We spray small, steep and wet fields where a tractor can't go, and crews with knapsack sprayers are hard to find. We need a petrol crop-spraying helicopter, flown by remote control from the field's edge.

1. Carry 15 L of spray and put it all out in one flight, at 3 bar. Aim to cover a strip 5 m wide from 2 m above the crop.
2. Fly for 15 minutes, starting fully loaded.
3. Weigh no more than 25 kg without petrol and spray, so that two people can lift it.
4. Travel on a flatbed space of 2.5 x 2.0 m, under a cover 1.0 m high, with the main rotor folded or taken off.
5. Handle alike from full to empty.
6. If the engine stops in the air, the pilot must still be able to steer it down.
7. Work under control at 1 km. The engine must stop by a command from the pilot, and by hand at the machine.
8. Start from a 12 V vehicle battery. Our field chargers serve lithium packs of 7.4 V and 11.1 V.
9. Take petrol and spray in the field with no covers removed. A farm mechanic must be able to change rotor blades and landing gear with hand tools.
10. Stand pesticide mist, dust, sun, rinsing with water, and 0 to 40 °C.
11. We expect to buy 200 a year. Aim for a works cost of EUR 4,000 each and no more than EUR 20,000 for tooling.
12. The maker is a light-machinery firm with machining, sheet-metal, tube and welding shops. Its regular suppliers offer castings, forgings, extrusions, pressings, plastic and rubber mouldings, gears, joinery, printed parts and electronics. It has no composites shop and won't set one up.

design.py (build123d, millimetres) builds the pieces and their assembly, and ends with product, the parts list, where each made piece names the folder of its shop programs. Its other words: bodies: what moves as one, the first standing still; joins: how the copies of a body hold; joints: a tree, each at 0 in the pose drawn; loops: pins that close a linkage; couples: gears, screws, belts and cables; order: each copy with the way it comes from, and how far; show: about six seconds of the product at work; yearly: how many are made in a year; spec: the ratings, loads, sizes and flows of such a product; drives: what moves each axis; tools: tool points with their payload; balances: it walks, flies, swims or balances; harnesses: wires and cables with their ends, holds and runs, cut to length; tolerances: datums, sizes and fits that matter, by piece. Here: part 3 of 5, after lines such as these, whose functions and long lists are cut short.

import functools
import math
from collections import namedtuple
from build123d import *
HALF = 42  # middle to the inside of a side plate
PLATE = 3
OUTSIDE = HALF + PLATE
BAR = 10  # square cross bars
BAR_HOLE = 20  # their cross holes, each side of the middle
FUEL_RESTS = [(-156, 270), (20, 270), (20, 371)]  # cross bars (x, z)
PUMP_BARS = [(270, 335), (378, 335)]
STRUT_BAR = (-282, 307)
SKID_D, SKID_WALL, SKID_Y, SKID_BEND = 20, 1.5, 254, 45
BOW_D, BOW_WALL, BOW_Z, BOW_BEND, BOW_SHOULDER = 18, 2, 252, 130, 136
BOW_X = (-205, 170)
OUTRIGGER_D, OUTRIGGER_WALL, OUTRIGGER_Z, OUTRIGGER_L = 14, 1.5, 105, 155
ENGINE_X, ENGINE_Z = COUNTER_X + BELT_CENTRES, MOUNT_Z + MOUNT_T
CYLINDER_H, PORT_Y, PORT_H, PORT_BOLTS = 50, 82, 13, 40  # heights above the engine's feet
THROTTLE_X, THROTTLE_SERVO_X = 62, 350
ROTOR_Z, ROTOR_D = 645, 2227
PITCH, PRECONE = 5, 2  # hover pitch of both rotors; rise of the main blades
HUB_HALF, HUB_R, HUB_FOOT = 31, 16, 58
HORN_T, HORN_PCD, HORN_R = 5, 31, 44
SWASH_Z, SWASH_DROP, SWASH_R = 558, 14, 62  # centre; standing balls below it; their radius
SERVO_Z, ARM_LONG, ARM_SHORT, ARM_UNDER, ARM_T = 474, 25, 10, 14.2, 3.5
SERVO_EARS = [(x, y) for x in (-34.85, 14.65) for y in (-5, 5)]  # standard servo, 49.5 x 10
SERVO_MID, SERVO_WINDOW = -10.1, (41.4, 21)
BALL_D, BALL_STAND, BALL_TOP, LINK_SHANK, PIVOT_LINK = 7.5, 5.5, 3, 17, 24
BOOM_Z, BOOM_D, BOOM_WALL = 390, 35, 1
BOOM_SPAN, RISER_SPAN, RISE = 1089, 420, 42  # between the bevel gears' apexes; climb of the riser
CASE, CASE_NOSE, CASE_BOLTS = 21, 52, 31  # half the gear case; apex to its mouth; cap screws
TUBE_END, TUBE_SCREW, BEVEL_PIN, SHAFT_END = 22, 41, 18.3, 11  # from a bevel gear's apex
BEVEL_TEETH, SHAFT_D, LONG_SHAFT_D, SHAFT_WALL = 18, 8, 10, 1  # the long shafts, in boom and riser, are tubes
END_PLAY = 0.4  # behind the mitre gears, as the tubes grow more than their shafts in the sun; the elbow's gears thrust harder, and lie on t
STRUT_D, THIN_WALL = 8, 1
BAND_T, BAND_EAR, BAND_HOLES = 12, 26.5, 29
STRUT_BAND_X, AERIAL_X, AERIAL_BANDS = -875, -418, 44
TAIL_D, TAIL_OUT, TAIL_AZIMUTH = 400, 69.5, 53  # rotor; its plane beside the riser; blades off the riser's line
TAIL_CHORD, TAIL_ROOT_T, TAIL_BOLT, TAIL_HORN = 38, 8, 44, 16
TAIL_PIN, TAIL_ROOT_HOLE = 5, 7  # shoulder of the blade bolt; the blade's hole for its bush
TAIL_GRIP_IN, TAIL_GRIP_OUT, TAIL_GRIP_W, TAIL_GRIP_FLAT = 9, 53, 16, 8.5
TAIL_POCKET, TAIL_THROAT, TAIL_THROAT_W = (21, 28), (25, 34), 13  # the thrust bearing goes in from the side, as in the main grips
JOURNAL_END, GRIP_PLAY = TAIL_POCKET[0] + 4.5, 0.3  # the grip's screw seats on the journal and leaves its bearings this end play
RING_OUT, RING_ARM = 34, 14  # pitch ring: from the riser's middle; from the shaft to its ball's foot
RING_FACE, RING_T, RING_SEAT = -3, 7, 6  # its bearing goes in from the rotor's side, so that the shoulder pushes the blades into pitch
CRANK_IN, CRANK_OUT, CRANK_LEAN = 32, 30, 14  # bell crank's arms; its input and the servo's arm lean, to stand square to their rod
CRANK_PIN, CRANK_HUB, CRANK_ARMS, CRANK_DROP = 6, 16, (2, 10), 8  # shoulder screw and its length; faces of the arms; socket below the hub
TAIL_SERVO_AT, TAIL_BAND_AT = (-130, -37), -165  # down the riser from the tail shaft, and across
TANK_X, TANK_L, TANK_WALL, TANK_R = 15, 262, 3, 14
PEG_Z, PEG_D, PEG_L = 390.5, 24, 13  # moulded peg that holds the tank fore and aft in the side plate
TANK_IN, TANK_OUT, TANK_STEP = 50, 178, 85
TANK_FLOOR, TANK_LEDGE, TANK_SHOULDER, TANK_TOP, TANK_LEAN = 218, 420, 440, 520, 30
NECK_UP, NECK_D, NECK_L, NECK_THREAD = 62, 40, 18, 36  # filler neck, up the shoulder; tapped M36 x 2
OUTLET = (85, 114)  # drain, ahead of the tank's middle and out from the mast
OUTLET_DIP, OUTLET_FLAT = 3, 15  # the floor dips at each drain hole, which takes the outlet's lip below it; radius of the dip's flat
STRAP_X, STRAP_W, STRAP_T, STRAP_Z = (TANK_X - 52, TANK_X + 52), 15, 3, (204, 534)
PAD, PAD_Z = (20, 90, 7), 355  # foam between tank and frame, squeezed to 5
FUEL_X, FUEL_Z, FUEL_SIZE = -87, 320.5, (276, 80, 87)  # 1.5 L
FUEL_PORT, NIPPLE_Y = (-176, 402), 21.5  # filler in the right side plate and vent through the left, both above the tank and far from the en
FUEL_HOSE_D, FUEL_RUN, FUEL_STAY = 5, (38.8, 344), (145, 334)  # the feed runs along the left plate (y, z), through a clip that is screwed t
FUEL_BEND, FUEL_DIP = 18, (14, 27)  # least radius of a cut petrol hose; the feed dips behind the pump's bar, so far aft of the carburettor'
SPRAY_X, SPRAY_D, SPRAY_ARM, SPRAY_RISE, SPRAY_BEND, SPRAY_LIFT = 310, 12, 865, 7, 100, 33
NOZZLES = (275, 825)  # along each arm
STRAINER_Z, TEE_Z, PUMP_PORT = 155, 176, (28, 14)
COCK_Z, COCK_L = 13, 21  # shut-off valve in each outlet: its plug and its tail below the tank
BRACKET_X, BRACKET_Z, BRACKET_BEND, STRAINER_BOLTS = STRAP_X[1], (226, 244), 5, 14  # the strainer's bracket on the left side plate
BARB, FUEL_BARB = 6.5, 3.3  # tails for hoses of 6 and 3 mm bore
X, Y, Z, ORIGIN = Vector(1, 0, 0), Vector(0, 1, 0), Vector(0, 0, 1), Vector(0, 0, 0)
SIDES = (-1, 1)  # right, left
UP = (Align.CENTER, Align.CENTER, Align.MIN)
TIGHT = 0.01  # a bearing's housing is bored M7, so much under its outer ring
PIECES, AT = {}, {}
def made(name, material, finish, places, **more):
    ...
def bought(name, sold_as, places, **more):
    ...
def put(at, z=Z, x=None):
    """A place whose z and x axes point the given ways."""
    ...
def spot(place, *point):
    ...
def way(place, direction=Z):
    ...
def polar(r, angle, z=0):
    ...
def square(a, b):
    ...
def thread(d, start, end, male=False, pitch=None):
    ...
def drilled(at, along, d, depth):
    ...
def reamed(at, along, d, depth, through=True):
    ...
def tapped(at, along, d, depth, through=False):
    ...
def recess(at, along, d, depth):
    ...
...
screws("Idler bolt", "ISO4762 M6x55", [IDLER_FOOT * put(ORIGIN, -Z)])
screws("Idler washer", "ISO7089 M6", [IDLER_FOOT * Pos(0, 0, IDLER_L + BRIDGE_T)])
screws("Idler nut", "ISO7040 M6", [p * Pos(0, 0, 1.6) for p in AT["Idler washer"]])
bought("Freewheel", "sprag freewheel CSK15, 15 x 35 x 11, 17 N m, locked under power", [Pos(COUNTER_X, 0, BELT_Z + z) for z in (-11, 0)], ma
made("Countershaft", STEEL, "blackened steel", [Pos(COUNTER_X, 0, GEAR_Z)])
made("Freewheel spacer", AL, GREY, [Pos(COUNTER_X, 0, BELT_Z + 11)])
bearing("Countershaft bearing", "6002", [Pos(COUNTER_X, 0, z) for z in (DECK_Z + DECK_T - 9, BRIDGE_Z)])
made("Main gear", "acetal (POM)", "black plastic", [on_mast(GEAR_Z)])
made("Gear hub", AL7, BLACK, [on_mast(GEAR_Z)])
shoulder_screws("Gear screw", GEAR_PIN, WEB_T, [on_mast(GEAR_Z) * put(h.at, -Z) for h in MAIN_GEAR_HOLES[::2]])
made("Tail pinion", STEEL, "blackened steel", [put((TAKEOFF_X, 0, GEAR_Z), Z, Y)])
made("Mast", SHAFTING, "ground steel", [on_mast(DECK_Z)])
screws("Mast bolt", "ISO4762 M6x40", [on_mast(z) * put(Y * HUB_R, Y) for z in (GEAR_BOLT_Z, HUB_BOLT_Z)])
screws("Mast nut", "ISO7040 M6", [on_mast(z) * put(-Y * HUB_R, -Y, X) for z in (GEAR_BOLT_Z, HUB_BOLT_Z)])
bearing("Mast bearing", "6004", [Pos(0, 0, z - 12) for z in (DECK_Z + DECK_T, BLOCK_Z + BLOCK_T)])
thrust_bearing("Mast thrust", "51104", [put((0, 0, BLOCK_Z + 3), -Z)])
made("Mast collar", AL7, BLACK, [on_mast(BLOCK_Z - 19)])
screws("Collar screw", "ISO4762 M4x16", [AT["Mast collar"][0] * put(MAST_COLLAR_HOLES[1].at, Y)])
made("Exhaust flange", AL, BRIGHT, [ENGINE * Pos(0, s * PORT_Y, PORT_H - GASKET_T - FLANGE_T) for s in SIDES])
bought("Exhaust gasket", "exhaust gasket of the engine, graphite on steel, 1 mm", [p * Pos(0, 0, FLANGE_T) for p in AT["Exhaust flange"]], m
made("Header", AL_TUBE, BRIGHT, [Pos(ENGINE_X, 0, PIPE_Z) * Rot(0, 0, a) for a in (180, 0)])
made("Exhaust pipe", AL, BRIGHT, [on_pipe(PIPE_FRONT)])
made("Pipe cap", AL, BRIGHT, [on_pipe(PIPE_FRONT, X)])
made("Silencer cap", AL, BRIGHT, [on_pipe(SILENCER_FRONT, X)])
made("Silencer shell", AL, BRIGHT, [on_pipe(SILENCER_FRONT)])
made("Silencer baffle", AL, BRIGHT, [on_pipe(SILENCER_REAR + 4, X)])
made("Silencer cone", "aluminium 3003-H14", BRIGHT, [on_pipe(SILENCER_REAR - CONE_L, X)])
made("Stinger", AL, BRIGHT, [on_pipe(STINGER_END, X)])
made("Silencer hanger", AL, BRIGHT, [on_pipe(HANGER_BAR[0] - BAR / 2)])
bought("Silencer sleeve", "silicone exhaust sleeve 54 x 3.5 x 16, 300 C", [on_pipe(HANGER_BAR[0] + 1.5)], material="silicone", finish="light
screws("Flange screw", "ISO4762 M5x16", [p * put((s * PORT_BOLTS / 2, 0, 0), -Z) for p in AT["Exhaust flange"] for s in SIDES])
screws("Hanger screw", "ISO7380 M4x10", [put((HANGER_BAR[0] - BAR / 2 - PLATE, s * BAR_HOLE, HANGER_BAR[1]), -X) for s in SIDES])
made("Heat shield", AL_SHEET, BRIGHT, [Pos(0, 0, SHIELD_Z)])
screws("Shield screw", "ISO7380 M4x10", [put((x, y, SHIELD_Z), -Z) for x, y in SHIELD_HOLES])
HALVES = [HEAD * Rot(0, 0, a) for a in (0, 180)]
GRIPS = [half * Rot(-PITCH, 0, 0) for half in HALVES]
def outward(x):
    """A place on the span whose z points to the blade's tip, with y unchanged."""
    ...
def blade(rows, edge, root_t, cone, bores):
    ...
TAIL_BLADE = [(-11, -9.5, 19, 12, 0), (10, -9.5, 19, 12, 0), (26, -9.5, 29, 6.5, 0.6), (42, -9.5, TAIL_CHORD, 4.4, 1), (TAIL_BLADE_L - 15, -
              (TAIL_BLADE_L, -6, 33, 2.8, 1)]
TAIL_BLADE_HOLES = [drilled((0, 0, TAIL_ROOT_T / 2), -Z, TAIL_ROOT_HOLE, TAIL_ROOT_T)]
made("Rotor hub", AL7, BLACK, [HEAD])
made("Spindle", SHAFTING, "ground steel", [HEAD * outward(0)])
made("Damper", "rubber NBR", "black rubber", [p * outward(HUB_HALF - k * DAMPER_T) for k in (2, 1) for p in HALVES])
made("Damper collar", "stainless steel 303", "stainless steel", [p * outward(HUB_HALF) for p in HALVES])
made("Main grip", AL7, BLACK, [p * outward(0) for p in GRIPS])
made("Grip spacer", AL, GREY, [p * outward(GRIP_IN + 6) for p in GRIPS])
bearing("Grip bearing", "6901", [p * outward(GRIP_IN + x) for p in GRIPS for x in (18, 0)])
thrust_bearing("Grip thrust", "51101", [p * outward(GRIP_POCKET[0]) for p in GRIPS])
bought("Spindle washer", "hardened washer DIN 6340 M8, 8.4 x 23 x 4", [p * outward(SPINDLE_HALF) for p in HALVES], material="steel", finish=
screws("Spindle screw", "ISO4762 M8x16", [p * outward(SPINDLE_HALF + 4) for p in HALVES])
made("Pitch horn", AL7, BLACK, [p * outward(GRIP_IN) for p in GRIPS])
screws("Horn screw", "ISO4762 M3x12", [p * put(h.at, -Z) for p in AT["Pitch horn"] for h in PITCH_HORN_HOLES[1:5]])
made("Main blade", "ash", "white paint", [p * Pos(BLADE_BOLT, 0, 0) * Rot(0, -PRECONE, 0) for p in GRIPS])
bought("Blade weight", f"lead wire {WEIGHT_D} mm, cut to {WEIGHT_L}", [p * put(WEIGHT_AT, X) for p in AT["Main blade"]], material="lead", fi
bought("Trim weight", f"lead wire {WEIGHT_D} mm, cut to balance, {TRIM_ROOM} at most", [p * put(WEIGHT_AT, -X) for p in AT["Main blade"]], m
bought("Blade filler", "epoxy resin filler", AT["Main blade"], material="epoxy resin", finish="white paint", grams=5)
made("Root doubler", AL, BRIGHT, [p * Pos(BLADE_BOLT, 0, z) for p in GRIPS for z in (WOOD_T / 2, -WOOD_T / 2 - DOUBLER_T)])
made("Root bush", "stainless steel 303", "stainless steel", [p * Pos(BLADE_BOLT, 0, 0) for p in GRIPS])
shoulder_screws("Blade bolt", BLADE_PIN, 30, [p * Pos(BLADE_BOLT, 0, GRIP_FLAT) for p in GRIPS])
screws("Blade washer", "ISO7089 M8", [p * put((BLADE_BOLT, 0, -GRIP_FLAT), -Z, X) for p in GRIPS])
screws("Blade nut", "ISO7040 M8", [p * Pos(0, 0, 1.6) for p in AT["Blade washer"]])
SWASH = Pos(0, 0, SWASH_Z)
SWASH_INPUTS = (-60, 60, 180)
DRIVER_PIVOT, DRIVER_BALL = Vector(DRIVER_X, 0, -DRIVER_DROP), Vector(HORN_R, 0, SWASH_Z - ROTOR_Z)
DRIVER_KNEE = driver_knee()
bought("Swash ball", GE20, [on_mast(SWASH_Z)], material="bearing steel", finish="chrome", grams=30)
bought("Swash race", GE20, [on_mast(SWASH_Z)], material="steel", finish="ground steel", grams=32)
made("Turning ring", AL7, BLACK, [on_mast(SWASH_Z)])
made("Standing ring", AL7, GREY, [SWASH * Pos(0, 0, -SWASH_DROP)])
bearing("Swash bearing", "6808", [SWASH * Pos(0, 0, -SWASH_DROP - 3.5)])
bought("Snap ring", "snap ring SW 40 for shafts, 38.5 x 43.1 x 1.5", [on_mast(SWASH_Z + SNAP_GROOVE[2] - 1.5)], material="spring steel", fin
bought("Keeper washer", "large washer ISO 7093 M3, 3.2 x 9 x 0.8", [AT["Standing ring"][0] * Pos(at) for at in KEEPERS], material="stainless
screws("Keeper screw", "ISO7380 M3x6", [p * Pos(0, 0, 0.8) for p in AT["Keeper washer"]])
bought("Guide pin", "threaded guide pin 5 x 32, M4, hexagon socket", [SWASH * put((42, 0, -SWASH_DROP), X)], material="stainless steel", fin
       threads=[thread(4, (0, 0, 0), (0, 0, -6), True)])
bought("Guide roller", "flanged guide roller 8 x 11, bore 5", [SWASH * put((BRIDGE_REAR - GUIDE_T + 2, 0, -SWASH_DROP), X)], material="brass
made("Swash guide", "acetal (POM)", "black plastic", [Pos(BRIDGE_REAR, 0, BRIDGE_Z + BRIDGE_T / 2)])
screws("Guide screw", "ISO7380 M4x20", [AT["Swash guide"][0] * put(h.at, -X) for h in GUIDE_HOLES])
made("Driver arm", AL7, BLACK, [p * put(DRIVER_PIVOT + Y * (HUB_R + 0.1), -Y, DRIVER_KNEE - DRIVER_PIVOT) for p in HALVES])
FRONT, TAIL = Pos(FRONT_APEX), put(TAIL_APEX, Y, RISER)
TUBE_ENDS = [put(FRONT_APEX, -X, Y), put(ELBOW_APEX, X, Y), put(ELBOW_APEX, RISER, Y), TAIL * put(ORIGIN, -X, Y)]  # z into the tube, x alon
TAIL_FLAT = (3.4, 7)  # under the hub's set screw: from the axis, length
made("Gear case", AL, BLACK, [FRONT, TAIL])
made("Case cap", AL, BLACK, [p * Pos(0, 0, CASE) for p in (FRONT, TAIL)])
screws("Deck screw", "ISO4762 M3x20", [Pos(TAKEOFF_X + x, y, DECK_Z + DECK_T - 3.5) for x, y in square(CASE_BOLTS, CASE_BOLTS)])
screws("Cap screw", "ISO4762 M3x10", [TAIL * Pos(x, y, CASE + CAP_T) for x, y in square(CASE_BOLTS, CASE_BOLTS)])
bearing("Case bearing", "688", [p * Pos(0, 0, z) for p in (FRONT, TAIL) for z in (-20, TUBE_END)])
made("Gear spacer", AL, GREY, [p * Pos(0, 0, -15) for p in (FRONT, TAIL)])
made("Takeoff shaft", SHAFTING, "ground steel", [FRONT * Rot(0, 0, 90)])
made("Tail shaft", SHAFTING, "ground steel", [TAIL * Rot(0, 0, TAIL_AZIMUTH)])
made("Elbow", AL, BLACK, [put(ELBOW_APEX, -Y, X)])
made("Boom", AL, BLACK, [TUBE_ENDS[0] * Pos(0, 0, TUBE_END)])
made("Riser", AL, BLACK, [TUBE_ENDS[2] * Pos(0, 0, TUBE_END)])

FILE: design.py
made("Bearing sleeve", AL, GREY, [p * Pos(0, 0, TUBE_END) for p in TUBE_ENDS])
made("Bearing carrier", AL, GREY, [TUBE_ENDS[0] * Pos(0, 0, BOOM_SPAN * k / 3) for k in (1, 2)])
bearing("Shaft bearing", "6800", [p * Pos(0, 0, END_PLAY) for p in AT["Bearing sleeve"]] + AT["Bearing carrier"])
screws("Tube screw", "ISO7380 M4x10", [p * put((s * CASE, 0, TUBE_SCREW), s * X) for p in TUBE_ENDS for s in (1, -1)][:7])
screws("Plate screw", "ISO7380 M4x12", [TUBE_ENDS[3] * put((-CASE - PLATE, 0, TUBE_SCREW), -X)])
made("Boom shaft", SHAFTING, "ground steel", [TUBE_ENDS[0] * Pos(0, 0, SHAFT_END) * Rot(0, 0, 90)])
made("Riser shaft", SHAFTING, "ground steel", [TUBE_ENDS[2] * Pos(0, 0, SHAFT_END)])
bought("Mitre gear", "straight bevel gear, module 1.5, 18 teeth, 90 degree shafts, bore 8, hardened", [p * Rot(0, 0, 90) for p in (FRONT, TAIL)],
       material="hardened steel", finish="blackened steel")
bought("Wide mitre gear", "straight bevel gear, module 1.5, 18 teeth, 90 degree shafts, bore 10, hardened", [p * Rot(0, 0, 90) for p in (TUBE_ENDS[0], TUBE_ENDS[3])],
       material="hardened steel", finish="blackened steel")
bought("Elbow gear", "angular bevel gear, module 1.5, 18 teeth, 138 degree shafts, bore 10, hardened", [TUBE_ENDS[1] * Rot(0, 0, 90), TUBE_ENDS[2]],
       material="hardened steel", finish="blackened steel")
bought("Gear pin", "spring pin ISO 8752 2.5 x 14", [*[p * put((0, 0, BEVEL_PIN), X) for p in AT["Mitre gear"] + AT["Wide mitre gear"] + AT["Elbow gear"]], AT["Tail pinion"][0] * put((0, 0, 20), X)],
       material="spring steel", finish="blackened steel")

# ---------------------------------------------------------------- bands, struts and plates on the boom

BOOM_BAND_HOLES = [seat((0, 0, BAND_T / 2), -Z, BOOM_D, BAND_T, True), drilled((7, -BAND_EAR, 0), -X, 4.5, 14), *[tapped((s * BAND_HOLES / 2, CASE, 0), -Y, 3, 6) for s in SIDES]]
STRUT_TAIL, STRUT_FOOT = Vector(STRUT_BAND_X, 11, BOOM_Z - BAND_EAR), Vector(STRUT_BAR[0], OUTSIDE + 4, STRUT_BAR[1])
STRUT_WAY = (STRUT_FOOT - STRUT_TAIL).normalized()
STRUT_SPLAY, STRUT_L = math.degrees(math.asin(STRUT_WAY.Y)), round((STRUT_FOOT - STRUT_TAIL).length) - 33
AERIAL_HOLES = 84
TAIL_PLATE = TAIL * put((0, -CASE, 0), -Y, X)  # x up the riser, y across to the left
TAIL_PLATE_HOLES = [drilled((-CRANK_OUT, -RING_OUT, PLATE), -Z, 5.1, PLATE),
                    *[tapped((TAIL_SERVO_AT[0] + u, TAIL_SERVO_AT[1] + v, PLATE), -Z, 3, PLATE, True) for u, v in SERVO_EARS]]


def make_boom_band():
    with BuildPart() as band:
        with BuildSketch() as plan:
            Circle(CASE - 0.5)
            add(rounded([(-18.5, 0), (18.5, 0), (18.5, CASE), (-18.5, CASE)], 1.5))
            add(rounded([(-7, 0), (7, 0), (7, -BAND_EAR - 6), (-7, -BAND_EAR - 6)], 1.5))
            fillet(inside_corners(plan), 1.6)
            Rectangle(3.2, 40, align=(Align.CENTER, Align.MAX), mode=Mode.SUBTRACT)  # slit
        extrude(amount=BAND_T / 2, both=True)
        sink(BOOM_BAND_HOLES)
    return band.part


def make_strut():
    return turned(ring(STRUT_D - 2 * THIN_WALL, STRUT_D, STRUT_L))


def make_strut_end():
    along = X.rotate(Axis.Y, -STRUT_SPLAY)
    with BuildPart() as end:
        with BuildSketch():
            SlotCenterPoint((6, 0), (0, 0), 10)
        extrude(amount=4, both=True)
        add(put(ORIGIN, along) * turned([(0, 11), (6, 11, 2.5), (6, 36, 0.8), (0, 36)]))
        sink([drilled((0, 0, 4), -Z, 4.3, 8), recess(along * 36, -along, 8.2, 20)])
    return end.part


def make_aerial_plate():
    with BuildPart() as plate:
        with BuildSketch():
            RectangleRounded(98, 44, 8)
            with Locations(*square(AERIAL_BANDS, BAND_HOLES)):
                Circle(1.7, mode=Mode.SUBTRACT)
            SlotOverall(60, 16, mode=Mode.SUBTRACT)
        extrude(amount=PLATE)
        sink(AERIAL_PLATE_HOLES)
    return plate.part


def make_tail_servo_plate():
    with BuildPart() as plate:
        with BuildSketch():
            add(rounded([(-23, 8), (-60, 8), (-150, -8), (-156, 20), (-173, 20), (-173, -52), (-108, -52), (-80, -41), (-23, -41)], 4))
            add(rounded([(-52, -2), (-104, -11), (-104, -32), (-52, -32)], 5), mode=Mode.SUBTRACT)
            with Locations((TAIL_SERVO_AT[0] + SERVO_MID, TAIL_SERVO_AT[1])):
                RectangleRounded(*SERVO_WINDOW, 1.5, mode=Mode.SUBTRACT)
            with Locations(*[(TAIL_BAND_AT, s * BAND_HOLES / 2) for s in SIDES]):
                Circle(1.7, mode=Mode.SUBTRACT)
            with Locations((-TUBE_SCREW, 0)):
                Circle(2.25, mode=Mode.SUBTRACT)
        extrude(amount=PLATE)
        sink(TAIL_PLATE_HOLES)
    return plate.part


def side(point, s):
    return Vector(point.X, s * point.Y, point.Z)


AERIAL_PLATE_HOLES = [tapped((s * AERIAL_HOLES / 2, 0, PLATE), -Z, 3, PLATE, True) for s in SIDES]
AERIAL = Pos(AERIAL_X, 0, BOOM_Z + CASE)
made("Boom band", AL, BLACK, [*[put((x, 0, BOOM_Z), X, Y) for x in (AERIAL_X + AERIAL_BANDS / 2, AERIAL_X - AERIAL_BANDS / 2)], TAIL * put((TAIL_BAND_AT, 0, 0), X, Z),
                              put((STRUT_BAND_X, 0, BOOM_Z), X, Y)])
screws("Band screw", "ISO7380 M4x20", [p * put((-7, -BAND_EAR, 0), -X) for p in AT["Boom band"][:3]])
screws("Strut bolt", "ISO4762 M4x40", [AT["Boom band"][3] * put((-15, -BAND_EAR, 0), -X)])
screws("Band nut", "ISO10511 M4", [p * put((x, -BAND_EAR, 0), X, Z) for p, x in zip(AT["Boom band"], (7, 7, 7, 15))])
made("Strut", AL, BLACK, [put(side((STRUT_TAIL + STRUT_FOOT - STRUT_WAY * STRUT_L) / 2, s), side(STRUT_WAY, s)) for s in SIDES])
made("Strut end", "PA12", "black plastic", [put(side(p, s), Y * s * k, side(STRUT_WAY, 0) * k) for s in SIDES for p, k in ((STRUT_TAIL, 1), (STRUT_FOOT, -1))])
screws("Strut screw", "ISO4762 M4x18", [put(side(STRUT_FOOT + Y * 4, s), s * Y) for s in SIDES])
made("Aerial plate", AL, BLACK, [AERIAL])
made("Tail servo plate", AL, BLACK, [TAIL_PLATE])
screws("Pad screw", "ISO7380 M3x8", [p * put((s * BAND_HOLES / 2, CASE + PLATE, 0), Y) for p in AT["Boom band"] for s in SIDES])

# ---------------------------------------------------------------- tail rotor: x along the span, z toward the gear case, the way it pushes

TAIL_HEAD = TAIL * Pos(0, 0, -TAIL_OUT) * Rot(0, 0, TAIL_AZIMUTH)
TAIL_HALVES = [TAIL_HEAD * Rot(0, 0, a) for a in (0, 180)]
TAIL_GRIPS = [half * Rot(-PITCH, 0, 0) for half in TAIL_HALVES]
TAIL_BALL = spot(Rot(-PITCH, 0, 0), TAIL_GRIP_IN - BALL_STAND, TAIL_HORN, 0)
TAIL_PIVOT = Vector(TAIL_BALL.X, TAIL_HORN, TAIL_BALL.Z + PIVOT_LINK)
RING_UP = TAIL_OUT - RING_OUT
SLIDER = TAIL_HEAD * Pos(0, 0, RING_UP)
CRANK_FOOT = TAIL_PLATE * Pos(TAIL_PLATE_HOLES[0].at)
CRANK, CRANK_INPUT = CRANK_FOOT * Pos(0, 0, 1.1), polar(CRANK_IN, 90 + CRANK_LEAN, CRANK_ARMS[1])
TAIL_HUB_HALF = [(7.5, 7, 0.8), (4, 7), (4, TAIL_GRIP_IN - GRIP_PLAY), (3, TAIL_GRIP_IN - GRIP_PLAY), (3, JOURNAL_END, 0.2), (0, JOURNAL_END)]  # journals for two 686 and one F6-12M
TAIL_HUB = [*[(r, -z, *edge) for r, z, *edge in TAIL_HUB_HALF[::-1]], *TAIL_HUB_HALF]
TAIL_HUB_HOLES = [*[tapped((0, 0, s * JOURNAL_END), -s * Z, 4, 8.5) for s in SIDES], reamed((7.5, 0, 0), -X, SHAFT_D, 15), tapped((0, 7.5, 0), -Y, 4, 4.2, True)]
TAIL_GRIP_HOLES = [seat((TAIL_GRIP_IN, 0, 0), X, 13 - TIGHT, 10), drilled((TAIL_GRIP_IN, 0, 0), X, 8.8, TAIL_POCKET[1] - TAIL_GRIP_IN),
                   tapped((TAIL_GRIP_IN, TAIL_HORN, 0), X, 3, 5, True), reamed((TAIL_BOLT, 0, TAIL_GRIP_FLAT), -Z, TAIL_PIN, 2 * TAIL_GRIP_FLAT)]
TAIL_THRUST_SEAT = recess((TAIL_POCKET[0], 0, 0), X, 12.6, TAIL_POCKET[1] - TAIL_POCKET[0])  # thrust bearing F6-12M
TAIL_BUSH = ring(TAIL_PIN, TAIL_ROOT_HOLE - 0.1, TAIL_ROOT_T - 0.2, 0.2, 0.1 - TAIL_ROOT_T / 2)
PITCH_SLEEVE = [(4.015, -21, 0.2), (5, -21, 0.3), (5, 3), (6.3, 3), (6.3, 6.5, 0.3), (4.015, 6.5, 0.2)]  # journal for a 6800
YOKE_DOWN = TAIL_PIVOT.Z - RING_UP
PITCH_YOKE_HOLES = [reamed((0, 0, -2), -Z, 9.97, 15), *[tapped((s, s * TAIL_HORN, YOKE_DOWN), -s * X, 3, 5.5, True) for s in SIDES]]
PITCH_RING_HOLES = [seat((0, 0, RING_FACE), Z, 19 - TIGHT, RING_SEAT), recess((0, 0, RING_FACE), Z, 16, RING_T), tapped((0, -RING_ARM, 0), Y, 3, RING_ARM - 9.3, True)]
BELL_CRANK_HOLES = [reamed((0, 0, CRANK_HUB - 0.2), -Z, CRANK_PIN + 0.03, CRANK_HUB), reamed((CRANK_OUT, 0, CRANK_ARMS[1]), -Z, BALL_D + 0.03, CRANK_ARMS[1] + CRANK_DROP),
                    tapped(CRANK_INPUT, -Z, 3, CRANK_ARMS[1] - CRANK_ARMS[0], True)]


def make_tail_hub():
    return turned(TAIL_HUB, TAIL_HUB_HOLES)


def make_tail_grip():
    with BuildPart() as grip:
        with BuildSketch(Plane.YZ.offset(TAIL_GRIP_IN)):
            RectangleRounded(TAIL_GRIP_W, 2 * TAIL_GRIP_FLAT, 2)
        extrude(amount=TAIL_GRIP_OUT - TAIL_GRIP_IN)
        with BuildSketch(Plane.YZ.offset(TAIL_GRIP_IN)):  # pitch horn
            add(rounded([(0, -TAIL_GRIP_FLAT), (7, -TAIL_GRIP_FLAT), (TAIL_HORN + 4, -3), (TAIL_HORN + 4, 3), (7, TAIL_GRIP_FLAT), (0, TAIL_GRIP_FLAT)], 2.5))
        extrude(amount=5)
        with BuildSketch(Plane.XZ), Locations((sum(TAIL_THROAT) / 2, 0)):
            RectangleRounded(TAIL_THROAT[1] - TAIL_THROAT[0], TAIL_THROAT_W, 2.8)
            Rectangle(TAIL_GRIP_OUT, TAIL_ROOT_T, align=(Align.MIN, Align.CENTER))  # fork for an 8 mm blade root
        extrude(amount=TAIL_GRIP_W, both=True, mode=Mode.SUBTRACT)
        sink([*TAIL_GRIP_HOLES, TAIL_THRUST_SEAT])
    return grip.part


def make_tail_bush():
    return turned(TAIL_BUSH)


def make_tail_blade():
    return blade(TAIL_BLADE, 0.8, TAIL_ROOT_T - 0.06, 0, TAIL_BLADE_HOLES)


def make_pitch_sleeve():
    return turned(PITCH_SLEEVE)


def make_pitch_yoke():
    with BuildPart() as yoke:
        with BuildSketch(Plane.XY.offset(-17)) as plan:
            Circle(8)
            with PolarLocations(0, 2), Locations((-1.75, TAIL_HORN / 2 + 4)):
                RectangleRounded(5.5, TAIL_HORN, 1)
            fillet(inside_corners(plan), 3.2)
        extrude(amount=8)
        boss((0, 0, -17), Z, 12.6, 15)
        sink(PITCH_YOKE_HOLES)
    return yoke.part


def make_pitch_ring():
    with BuildPart() as piece:
        with BuildSketch(Plane.XY.offset(RING_FACE)) as plan:
            Circle(12)
            add(rounded([(-3.5, 0), (3.5, 0), (3.5, -RING_ARM), (-3.5, -RING_ARM)], 0.5))
            fillet(inside_corners(plan), 1.8)
        extrude(amount=RING_T)
        sink(PITCH_RING_HOLES)
    return piece.part


def make_bell_crank():
    with BuildPart() as crank:
        with BuildSketch(Plane.XY.offset(CRANK_ARMS[0])) as plan:
            SlotCenterPoint((CRANK_OUT / 2, 0), (0, 0), 12)
            SlotCenterPoint(polar(CRANK_IN / 2, 90 + CRANK_LEAN), (0, 0), 12)
            fillet(inside_corners(plan), 8)
        extrude(amount=CRANK_ARMS[1] - CRANK_ARMS[0])
        boss(ORIGIN, Z, 12, CRANK_HUB - 0.2)
        boss((CRANK_OUT, 0, CRANK_ARMS[0]), -Z, 12, CRANK_ARMS[0] + CRANK_DROP)  # socket for the pitch ring's ball
        sink(BELL_CRANK_HOLES)
    return crank.part


made("Tail hub", "stainless steel 303", "stainless steel", [TAIL_HEAD * outward(0)])
screws("Hub set screw", "ISO4026 M4x5", [TAIL_HEAD * put((0, TAIL_FLAT[0] + 5, 0), Y)])
made("Tail grip", AL7, BLACK, TAIL_GRIPS)
bearing("Tail grip bearing", "686", [p * outward(TAIL_GRIP_IN + x) for p in TAIL_GRIPS for x in (5, 0)])
thrust_bearing("Tail thrust", "F6-12M", [p * outward(TAIL_POCKET[0]) for p in TAIL_GRIPS])
screws("Tail washer", "ISO7089 M4", [p * outward(JOURNAL_END) for p in TAIL_HALVES])
screws("Tail grip screw", "ISO4762 M4x8", [p * outward(JOURNAL_END + 0.8) for p in TAIL_HALVES])
made("Tail blade", "phenolic laminate", "black plastic", [p * Pos(TAIL_BOLT, 0, 0) for p in TAIL_GRIPS])
made("Tail bush", "stainless steel 303", "stainless steel", AT["Tail blade"])
shoulder_screws("Tail blade bolt", TAIL_PIN, 16, [p * Pos(TAIL_BOLT, 0, TAIL_GRIP_FLAT) for p in TAIL_GRIPS])
screws("Tail blade washer", "ISO7089 M4", [p * put((TAIL_BOLT, 0, -TAIL_GRIP_FLAT), -Z) for p in TAIL_GRIPS])
screws("Tail blade nut", "ISO10511 M4", [p * Pos(0, 0, 0.8) for p in AT["Tail blade washer"]])
made("Pitch sleeve", "phosphor bronze", "bronze", [SLIDER])
made("Pitch yoke", AL7, "#a8322a anodised aluminium", [SLIDER])
made("Pitch ring", AL7, "#a8322a anodised aluminium", [TAIL * Pos(0, 0, -RING_OUT)])
bearing("Slider bearing", "6800", [SLIDER * Pos(0, 0, -2)])
made("Bell crank", "acetal (POM)", "black plastic", [CRANK])
screws("Bell crank washer", "ISO7089 M5", [CRANK_FOOT])
shoulder_screws("Bell crank screw", CRANK_PIN, CRANK_HUB, [CRANK_FOOT * Pos(0, 0, 1 + CRANK_HUB)])
screws("Bell crank nut", "ISO4032 M5", [CRANK_FOOT * put(-Z * PLATE, -Z, Y)])

# ---------------------------------------------------------------- servos and links

SERVO_NAMES = ["right servo", "left servo", "rear servo", "tail servo", "throttle servo"]

SERVOS = [*[put((SIDE_SERVO_X, s * OUTSIDE, SERVO_Z), s * Y, -X) for s in SIDES], put((BULKHEAD_X, ARM_LONG, SERVO_Z), X, -Z),
          TAIL_PLATE * Pos(*TAIL_SERVO_AT, PLATE), put((THROTTLE_SERVO_X, -OUTSIDE, ENGINE_Z + CYLINDER_H), -Y, -X)]
ARMS = [put(p.position, way(p), x) for p, x in zip(SERVOS, (-X, -X, -Y, way(TAIL_PLATE, polar(1, 90 + CRANK_LEAN)), -Z))]
SERVO_LEAD = Vector(10.1, 0, -22.7)

# A ball stands on its arm along its own -z; its screw comes from +z
HUNG_BALL, TOP_BALL = put((ARM_LONG, 0, ARM_UNDER - BALL_STAND), -Z), Pos(ARM_SHORT, 0, ARM_UNDER + ARM_T + BALL_STAND)
ARM_BALLS = [p * (TOP_BALL if name == "tail servo" else HUNG_BALL) for p, name in zip(ARMS, SERVO_NAMES)]
RODS = [*[(ARM_BALLS[k], SWASH * put(polar(SWASH_R, a, -SWASH_DROP), polar(1, a))) for k, a in enumerate(SWASH_INPUTS)],
        (ARM_BALLS[3], CRANK * Pos(CRANK_INPUT + Z * BALL_STAND)), (ARM_BALLS[4], THROTTLE * Pos(ARM_LONG, 0, LEVER_FACE + BALL_STAND)),
        *[(half * put((0, -HORN_R, SWASH_Z - ROTOR_Z), -X), grip * put((0, -HORN_R, 0), -X)) for half, grip in zip(HALVES, GRIPS)]]
PIVOT_LINKS = [*[p * put(DRIVER_BALL, -Y, DRIVER_KNEE - DRIVER_BALL) for p in HALVES], *[p * put(TAIL_BALL, -X, TAIL_PIVOT - TAIL_BALL) for p in TAIL_HALVES]]
RING_BALL = AT["Pitch ring"][0] * put((0, -RING_ARM - BALL_STAND, 0), -Y)
ROD_KINDS = {"Swash rod": (0, 1, 2), "Tail rod": (3,), "Throttle rod": (4,), "Pitch rod": (5, 6)}
ROD_LENGTHS = {name: round((RODS[k[0]][0].position - RODS[k[0]][1].position).length) - 18 for name, k in ROD_KINDS.items()}


def make_servo_case():
    with BuildPart() as case:
        with BuildSketch(Plane.XY.offset(-26.7)), Locations((SERVO_MID, 0)):
            RectangleRounded(40.4, 20, 1.5)
        extrude(amount=36.7)
        with BuildSketch():
            with Locations((SERVO_MID, 0)):
                RectangleRounded(55.5, 19, 1.6)
            with Locations(*SERVO_EARS):
                Circle(1.7, mode=Mode.SUBTRACT)
        extrude(amount=2.5)
        boss((0, 0, 10), Z, 13, 1.6)
        boss((0, 0, 11.6), -Z, 6, 8, Mode.SUBTRACT)
    return case.part


def make_servo_output():
    return turned([(0, 3.7), (2.95, 3.7), (2.95, 15.4), (1.5, 15.4), (1.5, 8.4), (0, 8.4)])


def make_servo_arm():
    with BuildPart() as arm:
        with BuildSketch(Plane.XY.offset(ARM_UNDER)):
            SlotCenterPoint((ARM_LONG / 2, 0), (0, 0), 7)
        extrude(amount=ARM_T)
        boss((0, 0, 12.1), Z, 10, 5.6)
        sink([recess((0, 0, 12.1), Z, 5.9, 3.3), drilled((0, 0, 15.4), Z, 3.2, 3), *[drilled((x, 0, ARM_UNDER), Z, 3, 4) for x in (ARM_SHORT, ARM_LONG)]])
    return arm.part


def make_link_ball():
    with BuildPart() as ball:
        Sphere(BALL_D / 2)
        Box(BALL_D, BALL_D, 2 * BALL_TOP, mode=Mode.INTERSECT)
        add(turned([(0, -BALL_STAND), (2.9, -BALL_STAND), (2.9, -4.8), (2.1, -3.8), (2.1, -2), (0, -2)]))
        Cylinder(1.5, 20, mode=Mode.SUBTRACT)
    return ball.part


def make_link_socket():
    with BuildPart() as link:
        Cylinder(5.5, 3.5)
        add(outward(0) * turned([(0, 4), (1.6, 4), (1.7, 6), (2.8, 8), (2.8, LINK_SHANK), (1.5, LINK_SHANK), (1.5, 7.6), (0, 7.6)]))
        Sphere(BALL_D / 2 + 0.03, mode=Mode.SUBTRACT)
    return link.part


def make_pivot_link():
    with BuildPart() as link:
        Cylinder(5.5, 3.5)
        with Locations((PIVOT_LINK / 2, 0, 0)):
            Box(PIVOT_LINK, 5, 3)
        boss((PIVOT_LINK, 0, -2.4), Z, 8, 4.8)
        boss((PIVOT_LINK, 0, -2.4), Z, 4.06, 4.8, Mode.SUBTRACT)
        Sphere(BALL_D / 2 + 0.03, mode=Mode.SUBTRACT)
    return link.part


def make_rod(name):
    return turned(ring(0, 3, ROD_LENGTHS[name], 0.3, -ROD_LENGTHS[name]))


def socket_on(ball, other):
    along = (other.position - ball.position).normalized()
    return put(ball.position, way(ball) - along * way(ball).dot(along), along)


SERVO = "hobby servo standard 65 g, digital, metal gears, potentiometer feedback, 7.4 V, 3.2 N m"
bought("Servo case", SERVO, SERVOS, material="pa6, glass-filled", finish="black plastic", grams=63)
bought("Servo output", SERVO, SERVOS, material="steel", finish="stainless steel", grams=2, threads=[thread(3, (0, 0, 15.4), (0, 0, 8.4))])
bought("Servo arm", f"aluminium servo arm, 25-tooth spline, M3 holes at {ARM_SHORT} and {ARM_LONG}", ARMS, material="aluminium", finish=BRIGHT, grams=3,
       threads=[thread(3, (x, 0, ARM_UNDER), (x, 0, ARM_UNDER + ARM_T)) for x in (ARM_SHORT, ARM_LONG)])
screws("Arm screw", "ISO7380 M3x8", [p * Pos(0, 0, ARM_UNDER + ARM_T) for p in SERVOS])
screws("Servo screw", "ISO7380 M3x6", [p * Pos(x, y, 2.5) for p in SERVOS for x, y in SERVO_EARS])
BALL_LINK, HINGED_LINK = "ball link rod end M3 with stand-off ball 7.5", "ball link rod end with pivot eye 4, 24 mm centres, stand-off ball 7.5"
bought("Link ball", BALL_LINK, [ball for pair in RODS for ball in pair], material="stainless steel", finish="stainless steel", grams=1.4)
bought("Link socket", BALL_LINK, [socket_on(*pair[::k]) for pair in RODS for k in (1, -1)], material="PA6-GF30", finish="black plastic", grams=0.8,
       threads=[thread(3, (LINK_SHANK, 0, 0), (7.6, 0, 0))])
bought("Pivot ball", HINGED_LINK, PIVOT_LINKS, material="stainless steel", finish="stainless steel", grams=1.4)
bought("Pivot link", HINGED_LINK, PIVOT_LINKS, material="PA6-GF30", finish="black plastic", grams=1)
bought("Ring ball", "stand-off link ball 7.5, bore 3", [RING_BALL], material="stainless steel", finish="stainless steel", grams=1.4)
for kind, rods in ROD_KINDS.items():
    screws(kind, f"ROD M3x{ROD_LENGTHS[kind]}", [put((RODS[k][0].position + RODS[k][1].position) / 2, RODS[k][1].position - RODS[k][0].position) * Pos(0, 0, ROD_LENGTHS[kind] / 2) for k in rods])
# Balls on thin arms take the short screw
SHORT_BALLS = [("Link ball", k) for k in (1, 3, 5, 7, 9, 10)] + [("Pivot ball", 3), ("Pivot ball", 4), ("Ring ball", 1)]
LONG_BALLS = [("Link ball", k) for k in (2, 4, 6, 8, 11, 12, 13, 14)] + [("Pivot ball", 1), ("Pivot ball", 2)]
BALL_SCREWS = {"Short ball screw": SHORT_BALLS, "Long ball screw": LONG_BALLS}
for kind, size in (("Short ball screw", "ISO7380 M3x12"), ("Long ball screw", "ISO7380 M3x16")):
    screws(kind, size, [AT[ball][k - 1] * Pos(0, 0, BALL_TOP) for ball, k in BALL_SCREWS[kind]])
bought("Pivot screw", "shoulder screw 4 x 5, M3",
       [*[p * put(DRIVER_PIVOT + Y * HUB_R, Y) for p in HALVES], *[p * put(DRIVER_KNEE + Y * 2.5, -Y) for p in HALVES],
        *[p * put(TAIL_PIVOT - X * 2.5, X) for p in TAIL_HALVES]],
       material="stainless steel", finish="stainless steel", threads=[thread(3, (0, 0, 0), (0, 0, -4), True)])


# ---------------------------------------------------------------- tanks

LEAN = math.radians(TANK_LEAN)
TANK_CREST = TANK_OUT - (TANK_TOP - TANK_SHOULDER) * math.tan(LEAN)
TANK_SECTION = [(TANK_IN, TANK_FLOOR), (TANK_OUT, TANK_FLOOR), (TANK_OUT, TANK_SHOULDER), (TANK_CREST, TANK_TOP), (TANK_STEP, TANK_TOP), (TANK_STEP, TANK_LEDGE), (TANK_IN, TANK_LEDGE)]
NECK_WAY = Vector(0, math.cos(LEAN), math.sin(LEAN))
NECK = Vector(0, TANK_OUT - NECK_UP * math.sin(LEAN), TANK_SHOULDER - TANK_FLOOR + NECK_UP * math.cos(LEAN))
TANKS = [Pos(TANK_X, 0, TANK_FLOOR) * Rot(0, 0, a) for a in (180, 0)]
# One moulding serves both sides: it has two drains, and the rear one is plugged
CHEMICAL_TANK_HOLES = [tapped(NECK + NECK_WAY * NECK_L, -NECK_WAY, NECK_THREAD, NECK_L + 2, True), *[drilled((s * OUTLET[0], OUTLET[1], -OUTLET_DIP), Z, 12, 5) for s in SIDES]]
FUEL_TANK_HOLES = [drilled((FUEL_SIZE[0] / 2, 0, 10), -X, 25, 5), *[drilled((FUEL_PORT[0] - FUEL_X, s * NIPPLE_Y, FUEL_SIZE[2] / 2), -Z, 8, 5) for s in SIDES]]
MID = STRAP_T / 2
STRAP_PATH = [(0, y, z - TANK_FLOOR) for y, z in [
    (OUTSIDE + MID, STRAP_Z[0] - 7), (OUTSIDE + MID, TANK_FLOOR - MID), (TANK_OUT + MID, TANK_FLOOR - MID), (TANK_OUT + MID, TANK_SHOULDER + MID * math.tan(LEAN / 2)),
    (TANK_CREST + MID * math.tan(math.pi / 4 - LEAN / 2), TANK_TOP + MID), (OUTSIDE + MID, TANK_TOP + MID), (OUTSIDE + MID, STRAP_Z[1] + 7)]]
STRAP_BENDS = [5, *[TANK_R + MID] * 3, 5]
TANK_BAND_HOLES = [drilled((0, OUTSIDE + STRAP_T, z - TANK_FLOOR), -Y, 3.4, STRAP_T) for z in STRAP_Z]


def tank_body(wall=0):
    """The chemical tank's outside, or with a wall its inside, 7.5 L up to the neck."""
    with BuildPart() as body:
        with BuildSketch(Plane.YZ):
            add(rounded([(y, z - TANK_FLOOR) for y, z in TANK_SECTION], TANK_R))
            if wall:
                offset(amount=-wall)
        extrude(amount=TANK_L / 2 - wall, both=True)
        fillet(body.edges().filter_by(Plane.YZ), TANK_R - 2 - wall)
        boss(NECK - NECK_WAY * 6, NECK_WAY, NECK_D - 2 * wall, NECK_L + 6 - wall)
        fillet([e for e in body.edges().filter_by(GeomType.CIRCLE) if (e.arc_center - NECK + NECK_WAY * wall).length < 0.1], 2 + wall)
        root = Vector(0, TANK_IN + wall, PEG_Z - TANK_FLOOR)
        boss(root, -Y, PEG_D - 2 * wall, PEG_L)
        for centre, radius in ((root, 2 + wall), (root - Y * PEG_L, 4 - wall)):
            fillet([e for e in body.edges().filter_by(GeomType.CIRCLE) if (e.arc_center - centre).length < 0.1], radius)
        for s in SIDES:  # dips at the drain holes
            root, flat = Vector(s * OUTLET[0], OUTLET[1], wall), OUTLET_FLAT - 0.41 * wall
            add(Solid.make_cone(flat + OUTLET_DIP, flat, OUTLET_DIP, Plane(root, z_dir=-Z)))
            for centre, radius in ((root, 2 + wall), (root - Z * OUTLET_DIP, 5 - wall)):
                fillet([e for e in body.edges().filter_by(GeomType.CIRCLE) if (e.arc_center - centre).length < 0.1], radius)
    return body.part


def make_chemical_tank():
    with BuildPart() as tank:
        add(tank_body())
        add(tank_body(TANK_WALL), mode=Mode.SUBTRACT)
        sink(CHEMICAL_TANK_HOLES)
    return tank.part


def fuel_body(wall=0):
    with BuildPart() as body:
        Box(*(size - 2 * wall for size in FUEL_SIZE))
        fillet(body.edges(), 10 - wall)
    return body.part


def make_fuel_tank():
    with BuildPart() as tank:
        add(fuel_body())
        add(fuel_body(TANK_WALL), mode=Mode.SUBTRACT)
        sink(FUEL_TANK_HOLES)
    return tank.part


def make_fuel_sleeve():
    with BuildPart() as sleeve:
        with BuildSketch(Plane.YZ):
            RectangleRounded(FUEL_SIZE[1] + 6, FUEL_SIZE[2] + 6, 13)  # squeezed to 2 by the frame
            RectangleRounded(FUEL_SIZE[1] - 0.2, FUEL_SIZE[2] - 0.2, 9.9, mode=Mode.SUBTRACT)  # stretched over the tank
        extrude(amount=10, both=True)
    return sleeve.part


def make_fuel_bung():
    with BuildPart() as bung:
        add(turned([(0, -8), (13.2, -8, 1.5), (13.2, 0), (16, 0), (16, 4, 1), (0, 4)]))
        boss((0, 0, 4), Z, FUEL_BARB, 9)
        add(bent_tube([(0, 0, -7), (0, 0, -30), (-42, 0, -110), (-42, 0, -135)], 30, 5, 1.5))  # pickup hose
        boss((-42, 0, -133), -Z, 12, 16)  # its weight
        sink([drilled((0, 0, 13), -Z, 2, 21)])
        boss((-42, 0, -132), -Z, 2, 18, Mode.SUBTRACT)
    return bung.part


def make_tank_band():
    return bent_strip(STRAP_PATH, STRAP_BENDS, STRAP_W, STRAP_T, X, TANK_BAND_HOLES)


def make_foam_block(size):
    with BuildPart() as pad:
        Box(*size, align=UP)
    return pad.part


def make_filler_cap():
    with BuildPart() as cap:
        add(turned([(15, -13), (NECK_THREAD / 2, -13, 1), (NECK_THREAD / 2, 0), (22.5, 0), (22.5, 20, 3), (0, 20), (0, 17), (15, 17)]))
        with Locations((0, 0, 9)), PolarLocations(23, 18):
            Cylinder(1.5, 12, align=UP, mode=Mode.SUBTRACT)
    return cap.part


def make_tank_outlet():
    with BuildPart() as outlet:
        add(turned([(0, -5), (4, -5, 0.8), (4, 2), (7, 2), (7, 5, 1), (5, 5), (5, COCK_L), (BARB / 2, COCK_L), (BARB / 2, COCK_L + 14, 0.4), (0, COCK_L + 14)]))
        boss((-8, 0, COCK_Z), X, 14, 16)
        sink([drilled((0, 0, -5), Z, 4, COCK_L + 19), recess((8, 0, COCK_Z), -X, 10, 14)])
    return outlet.part


def make_outlet_valve():
    with BuildPart() as valve:
        boss((0, 0, -5.95), Z, 9.9, 17)
        with BuildSketch(Plane.XY.offset(8.5)):  # lever
            SlotCenterPoint((10, 0), (0, 0), 7)
        extrude(amount=4)
        sink([drilled((5, 0, 0), -X, 4, 10)])
    return valve.part


def make_outlet_bush():
    return turned([(3.8, -5), (6.25, -5, 0.8), (6.25, 0), (9, 0), (9, 2), (3.8, 2)])  # squeezed 18% between outlet and tank


def make_fuel_port():
    return turned([(1, -15), (FUEL_BARB / 2, -15), (FUEL_BARB / 2, -6), (4.4, -6, 1), (4.4, 0), (7, 0), (7, 3, 1), (0, 3), (0, 1), (1, 1)])


def make_fuel_nipple():
    return turned([(1, -4), (4.4, -4, 0.8), (4.4, 0), (6, 0), (6, 2), (FUEL_BARB / 2, 2), (FUEL_BARB / 2, 11), (1, 11)])


def make_vent_grommet():
    return turned([(FUEL_HOSE_D / 2, -PLATE - 1.5), (4.6, -PLATE - 1.5, 0.8), (4.6, -PLATE), (4, -PLATE), (4, 0), (6, 0), (6, 1.5, 0.8), (FUEL_HOSE_D / 2, 1.5)])


def make_drain_plug():
    return turned([(0, -5), (6.65, -5, 1.2), (6.65, 0), (9, 0), (9, 4, 1), (0, 4)])


made("Chemical tank", "HDPE", "#e4e7e4 plastic", TANKS)
bought("Filler cap", "vented filler cap M36 x 2 with FKM seal", [p * put(NECK + NECK_WAY * NECK_L, NECK_WAY) for p in TANKS], material="PP", finish="#4d525b plastic", grams=14,
       threads=[thread(NECK_THREAD, (0, 0, 0), (0, 0, -13), True)])
COCK = "push-in tank outlet with quarter-turn shut-off valve, 8 mm shank, 6 mm barb"
bought("Tank outlet", COCK, [put((TANK_X + OUTLET[0], s * OUTLET[1], TANK_FLOOR - OUTLET_DIP), -Z, X) for s in SIDES], material="PP", finish="white plastic", grams=4)
bought("Outlet valve", COCK, [p * put((0, 0, COCK_Z), X, Z) for p in AT["Tank outlet"]], material="PP", finish="white plastic", grams=2)
bought("Outlet bush", "rubber tank bush, 12 mm hole, 8 mm bore", AT["Tank outlet"], material="rubber FKM", finish="light grey rubber", grams=2)
bought("Drain plug", "rubber drain plug, 12 mm hole", [put((TANK_X - OUTLET[0], s * OUTLET[1], TANK_FLOOR - OUTLET_DIP), -Z) for s in SIDES], material="rubber FKM", finish="light grey rubber", grams=3)
made("Tank band", AL_SHEET, "#b4babb anodised aluminium", [Pos(x, 0, TANK_FLOOR) * Rot(0, 0, a) for a in (180, 0) for x in STRAP_X])
bought("Tank pad", "self-adhesive foam strip 20 x 7, cut to length", [put((x, s * OUTSIDE, PAD_Z), s * Y, X) for s in SIDES for x in STRAP_X], material="foam EPDM", finish="black rubber", grams=2)
screws("Tank band screw", "ISO7380 M3x6", [put((x, s * (OUTSIDE + STRAP_T), z), s * Y) for s in SIDES for x in STRAP_X for z in STRAP_Z])
made("Fuel tank", "HDPE", "#8fb0a6 plastic", [Pos(FUEL_X, 0, FUEL_Z)])
bought("Fuel sleeve", "closed-cell foam sleeve, NBR, 100 bore, 3 wall, cut to 20", [Pos(x, 0, FUEL_Z) for x, _ in FUEL_RESTS[:2]], material="foam NBR", finish="black rubber")
BUNG = Vector(FUEL_X, 0, FUEL_Z) + FUEL_TANK_HOLES[0].at
bought("Fuel bung", "petrol tank bung 25 mm with weighted pickup and 3 mm tail", [put(BUNG, X, Z)], material="rubber NBR", finish="black rubber", grams=28)
bought("Fuel port", "push-in fuel filler port, self-closing, with stopper, 8 mm hole, 3 mm tail", [put((FUEL_PORT[0], -OUTSIDE, FUEL_PORT[1]), -Y)], material="rubber FKM", finish="black rubber", grams=2)
bought("Fuel nipple", "push-in tank nipple with brass core, 8 mm hole, 3 mm tail", [AT["Fuel tank"][0] * Pos(h.at) for h in FUEL_TANK_HOLES[1:]], material="rubber FKM", finish="black rubber", grams=2)
bought("Vent grommet", "rubber grommet for an 8 mm hole, bore 5, 3 mm panel", [put((FUEL_PORT[0], OUTSIDE, FUEL_PORT[1]), Y)], material="rubber NBR", finish="black rubber")

# ---------------------------------------------------------------- spray gear

SPRAY_CLAMPS = [Pos(SPRAY_X, s * OUTRIGGER_Y, OUTRIGGER_Z) * Rot(0, 0, 90 - 90 * s) * Rot(SPRAY_RISE, 0, 0) * Pos(0, 0, SPRAY_LIFT) for s in SIDES]
SPRAY_Z = SPRAY_CLAMPS[1].position.Z - SPRAY_CLAMPS[1].position.Y * math.tan(math.radians(SPRAY_RISE))
SPRAY_ARMS = [Pos(SPRAY_X, 0, SPRAY_Z) * Rot(0, 0, 90 - 90 * s) * Rot(SPRAY_RISE, 0, 0) for s in SIDES]  # y runs out along the arm
SPRAY_TIP = way(Rot(SPRAY_RISE, 0, 0), Y) * SPRAY_ARM
SPRAY_PATH = [side(SPRAY_TIP, -1), ORIGIN, SPRAY_TIP]
SPRAY_CLAMP_HOLES = [drilled((10, 0, 12), -X, 4.5, 20), drilled((0, 10, -SPRAY_LIFT - 13), -Y, 4.5, 20)]
HOSE_UP, HOSE_D, HOSE_WALL = 15, 10, 2  # hose above the bar's axis; 6 mm bore
PUMP = Pos((PUMP_BARS[0][0] + PUMP_BARS[1][0]) / 2, 0, PUMP_BARS[0][1] - BAR / 2)
PUMP_FEET = square(PUMP_BARS[1][0] - PUMP_BARS[0][0], 2 * BAR_HOLE)
STRAINER, TEE = Vector(TANK_X + OUTLET[0], 0, STRAINER_Z), Vector(SPRAY_X, 0, TEE_Z)
PUMP_IN, PUMP_OUT = (spot(PUMP, PUMP_PORT[0], s * PUMP_PORT[1], -47) for s in (1, -1))
CARB_IN = spot(ENGINE, FUEL_NIPPLE)
HOSES = {  # way, bend radius
    "Tank hose": ([(0, OUTLET[1], TANK_FLOOR - OUTLET_DIP - COCK_L - 1 - STRAINER_Z), (0, OUTLET[1], 0), (0, 15, 0)], 24),
    "Suction hose": ([STRAINER + X * 41, STRAINER + X * 110, (PUMP_IN.X - 45, PUMP_IN.Y, 205), PUMP_IN - Z * 45, PUMP_IN], 32),
    "Pressure hose": ([PUMP_OUT, PUMP_OUT - Z * 36, (432, PUMP_OUT.Y, 222), (410, 0, TEE_Z), TEE + X * 7], 22),
    "Feed hose": ([(0, 7, TEE_Z - SPRAY_Z), (0, 40, TEE_Z - SPRAY_Z), (0, 120, 85), *[spot(Rot(SPRAY_RISE, 0, 0), 0, NOZZLES[0] - y, HOSE_UP) for y in (50, 11)]], 60),
    "Bar hose": ([(0, NOZZLES[0] + 11, HOSE_UP), (0, NOZZLES[1] - 11, HOSE_UP)], 0),
}
FILL_IN, VENT_OUT = (spot(p, 0, 0, 3) for p in AT["Fuel nipple"])
VENT_OFF, LEG_WAY = (BOW_D + FUEL_HOSE_D) / 2, Vector(0, SKID_Y - BOW_SHOULDER, BOW_DROP).normalized()
VENT_KNEE = Vector(BOW_X[0] + VENT_OFF, BOW_SHOULDER, BOW_Z)

PETROL_HOSES = {  # the vent overflows beside the left skid, well clear of the exhaust
    "Fuel hose": ([BUNG + X * 5, BUNG + X * 35, (122, *FUEL_RUN), (CARB_IN.X - FUEL_DIP[0], *FUEL_RUN), CARB_IN - Z * FUEL_DIP[1], CARB_IN + Z * 8], [30, 30, FUEL_BEND, FUEL_BEND]),
    "Filler hose": ([FILL_IN, *[(FUEL_PORT[0], y, FUEL_PORT[1]) for y in (-NIPPLE_Y, -38)]], 8),
    "Vent hose": ([VENT_OUT, *[(FUEL_PORT[0], y, FUEL_PORT[1]) for y in (NIPPLE_Y, 66)], (VENT_KNEE.X, 60, BOW_Z), VENT_KNEE, VENT_KNEE + LEG_WAY * 205], [*[FUEL_BEND] * 3, 90]),
}


def make_spray_bar():
    return bent_tube(SPRAY_PATH, SPRAY_BEND, SPRAY_D, THIN_WALL)


def make_spray_clamp():
    with BuildPart() as clamp:
        with Locations((0, 0, -SPRAY_LIFT / 2 - 0.5)):
            Box(20, 20, SPRAY_LIFT + 37)
        fillet(clamp.edges(), 2)
        sink([seat(at - along * 10 * s, along * s, d, 11) for at, along, d in ((ORIGIN, Y, SPRAY_D), (-Z * SPRAY_LIFT, X, OUTRIGGER_D)) for s in SIDES])
        with Locations((0, 0, 12)):  # slits
            Box(1.5, 22, 20, mode=Mode.SUBTRACT)
        with Locations((0, 0, -SPRAY_LIFT - 13)):
            Box(22, 1.5, 20, mode=Mode.SUBTRACT)
        sink(SPRAY_CLAMP_HOLES)
    return clamp.part


def make_nozzle_body(through):
    ways = [-Y, Y] if through else [-Y]
    with BuildPart() as body:
        with BuildSketch(Plane.XZ):
            add(rounded([(-10, -14), (14, -14), (14, 22), (-10, 22)], 6))
        extrude(amount=10, both=True)
        boss(ORIGIN, -Z, 15, 36)
        boss(ORIGIN, -Z, 12, 44)
        boss((0, 0, -24), -X, 18, 20)  # anti-drip valve
        for along in ways:
            boss((0, 0, HOSE_UP), along, BARB, 24)
        boss((0, -10, 0), Y, SPRAY_D, 20, Mode.SUBTRACT)
        for along in ways:
            boss(Vector(0, 0, HOSE_UP) - along * 2, along, 4, 26, Mode.SUBTRACT)
        for at, along, length in (((0, 0, HOSE_UP), X, 11), ((9.5, 0, HOSE_UP + 1), -Z, 27), ((11, 0, -10), -X, 12), ((0, 0, -9), -Z, 35)):
            boss(at, along, 3 if along.Z else 2.6, length, Mode.SUBTRACT)
    return body.part


def make_nozzle_tip(off_centre=0):
    with BuildPart() as tip:
        add(turned([(6, -8), (10, -8), (10, 4, 1.5), (5, 4), (4, 10, 1), (0.6, 10), (0.6, 6), (1.5, 5), (1.5, 0), (6, 0)]))
        with Locations((0, 12, -2), (0, -12, -2)):  # wings of the screw cap
            Box(3, 6, 10)
        with Locations((0, -off_centre, 10)):
            Box(1, 10, 3, mode=Mode.SUBTRACT)
    return tip.part


def make_pump():
    with BuildPart() as pump:
        with BuildSketch():
            RectangleRounded(118, 52, 4)
            with Locations(*PUMP_FEET):
                Circle(2.25, mode=Mode.SUBTRACT)
        extrude(amount=-3)
        boss((-45, 0, -22), X, 40, 58)  # motor
        with BuildSketch(Plane.YZ.offset(11)), Locations((0, -24)):
            RectangleRounded(50, 44, 6)
        extrude(amount=34)
        for s in SIDES:
            boss((PUMP_PORT[0], s * PUMP_PORT[1], -44), -Z, BARB, 16)
            boss((PUMP_PORT[0], s * PUMP_PORT[1], -30), -Z, 4, 30, Mode.SUBTRACT)
        boss((PUMP_PORT[0], -18, -30), Y, 10, 36, Mode.SUBTRACT)
    return pump.part


def tee(profile, across, ahead):
    """A body along x with two 6 mm tails across and one ahead."""
    with BuildPart() as piece:
        add(outward(0) * turned(profile))
        boss(-Y * across, Y, BARB, 2 * across)
        boss(ORIGIN, X, BARB, ahead)
        boss(-Y * across, Y, 4, 2 * across, Mode.SUBTRACT)
        boss(ORIGIN, X, 3.8, ahead, Mode.SUBTRACT)
    return piece.part


BRACKET_PATH = [(0, y, z) for y, z in ((HALF - MID, BRACKET_Z[1] + 7 - STRAINER_Z), (HALF - MID, PLATE + MID), (-STRAINER_BOLTS, PLATE + MID))]
STRAINER_BRACKET_HOLES = [*[tapped((0, HALF, z - STRAINER_Z), -Y, 4, STRAP_T, True) for z in BRACKET_Z], *[tapped((0, s * STRAINER_BOLTS / 2, PLATE), Z, 4, STRAP_T, True) for s in SIDES],
                          drilled((0, HALF, STRAP_Z[0] - STRAINER_Z), -Y, 4.5, STRAP_T)]  # the last clears the tank band's screw


def make_strainer_bracket():
    return bent_strip(BRACKET_PATH, BRACKET_BEND, STRAP_W, STRAP_T, X, STRAINER_BRACKET_HOLES)


def make_strainer():
    with BuildPart() as strainer:
        add(tee([(0, -14), (14, -14, 3), (14, 14), (16, 14), (16, 24), (14, 24), (14, 40, 4), (0, 40)], 28, 54))
        with BuildSketch(), Locations((BRACKET_X - STRAINER.X, 0)):  # mounting lug
            with Locations((8, 0)):
                RectangleRounded(30, STRAINER_BOLTS + 10, 3)
            with GridLocations(0, STRAINER_BOLTS, 1, 2):
                Circle(2.25, mode=Mode.SUBTRACT)
        extrude(amount=PLATE)
    return strainer.part


def make_hose_tee():
    return tee(ring(0, 12, 12, 1, -6), 20, 20)


def make_hose(name):
    return bent_tube(*HOSES[name], HOSE_D, HOSE_WALL)


def make_petrol_hose(name):
    return bent_tube(*PETROL_HOSES[name], FUEL_HOSE_D, 1)
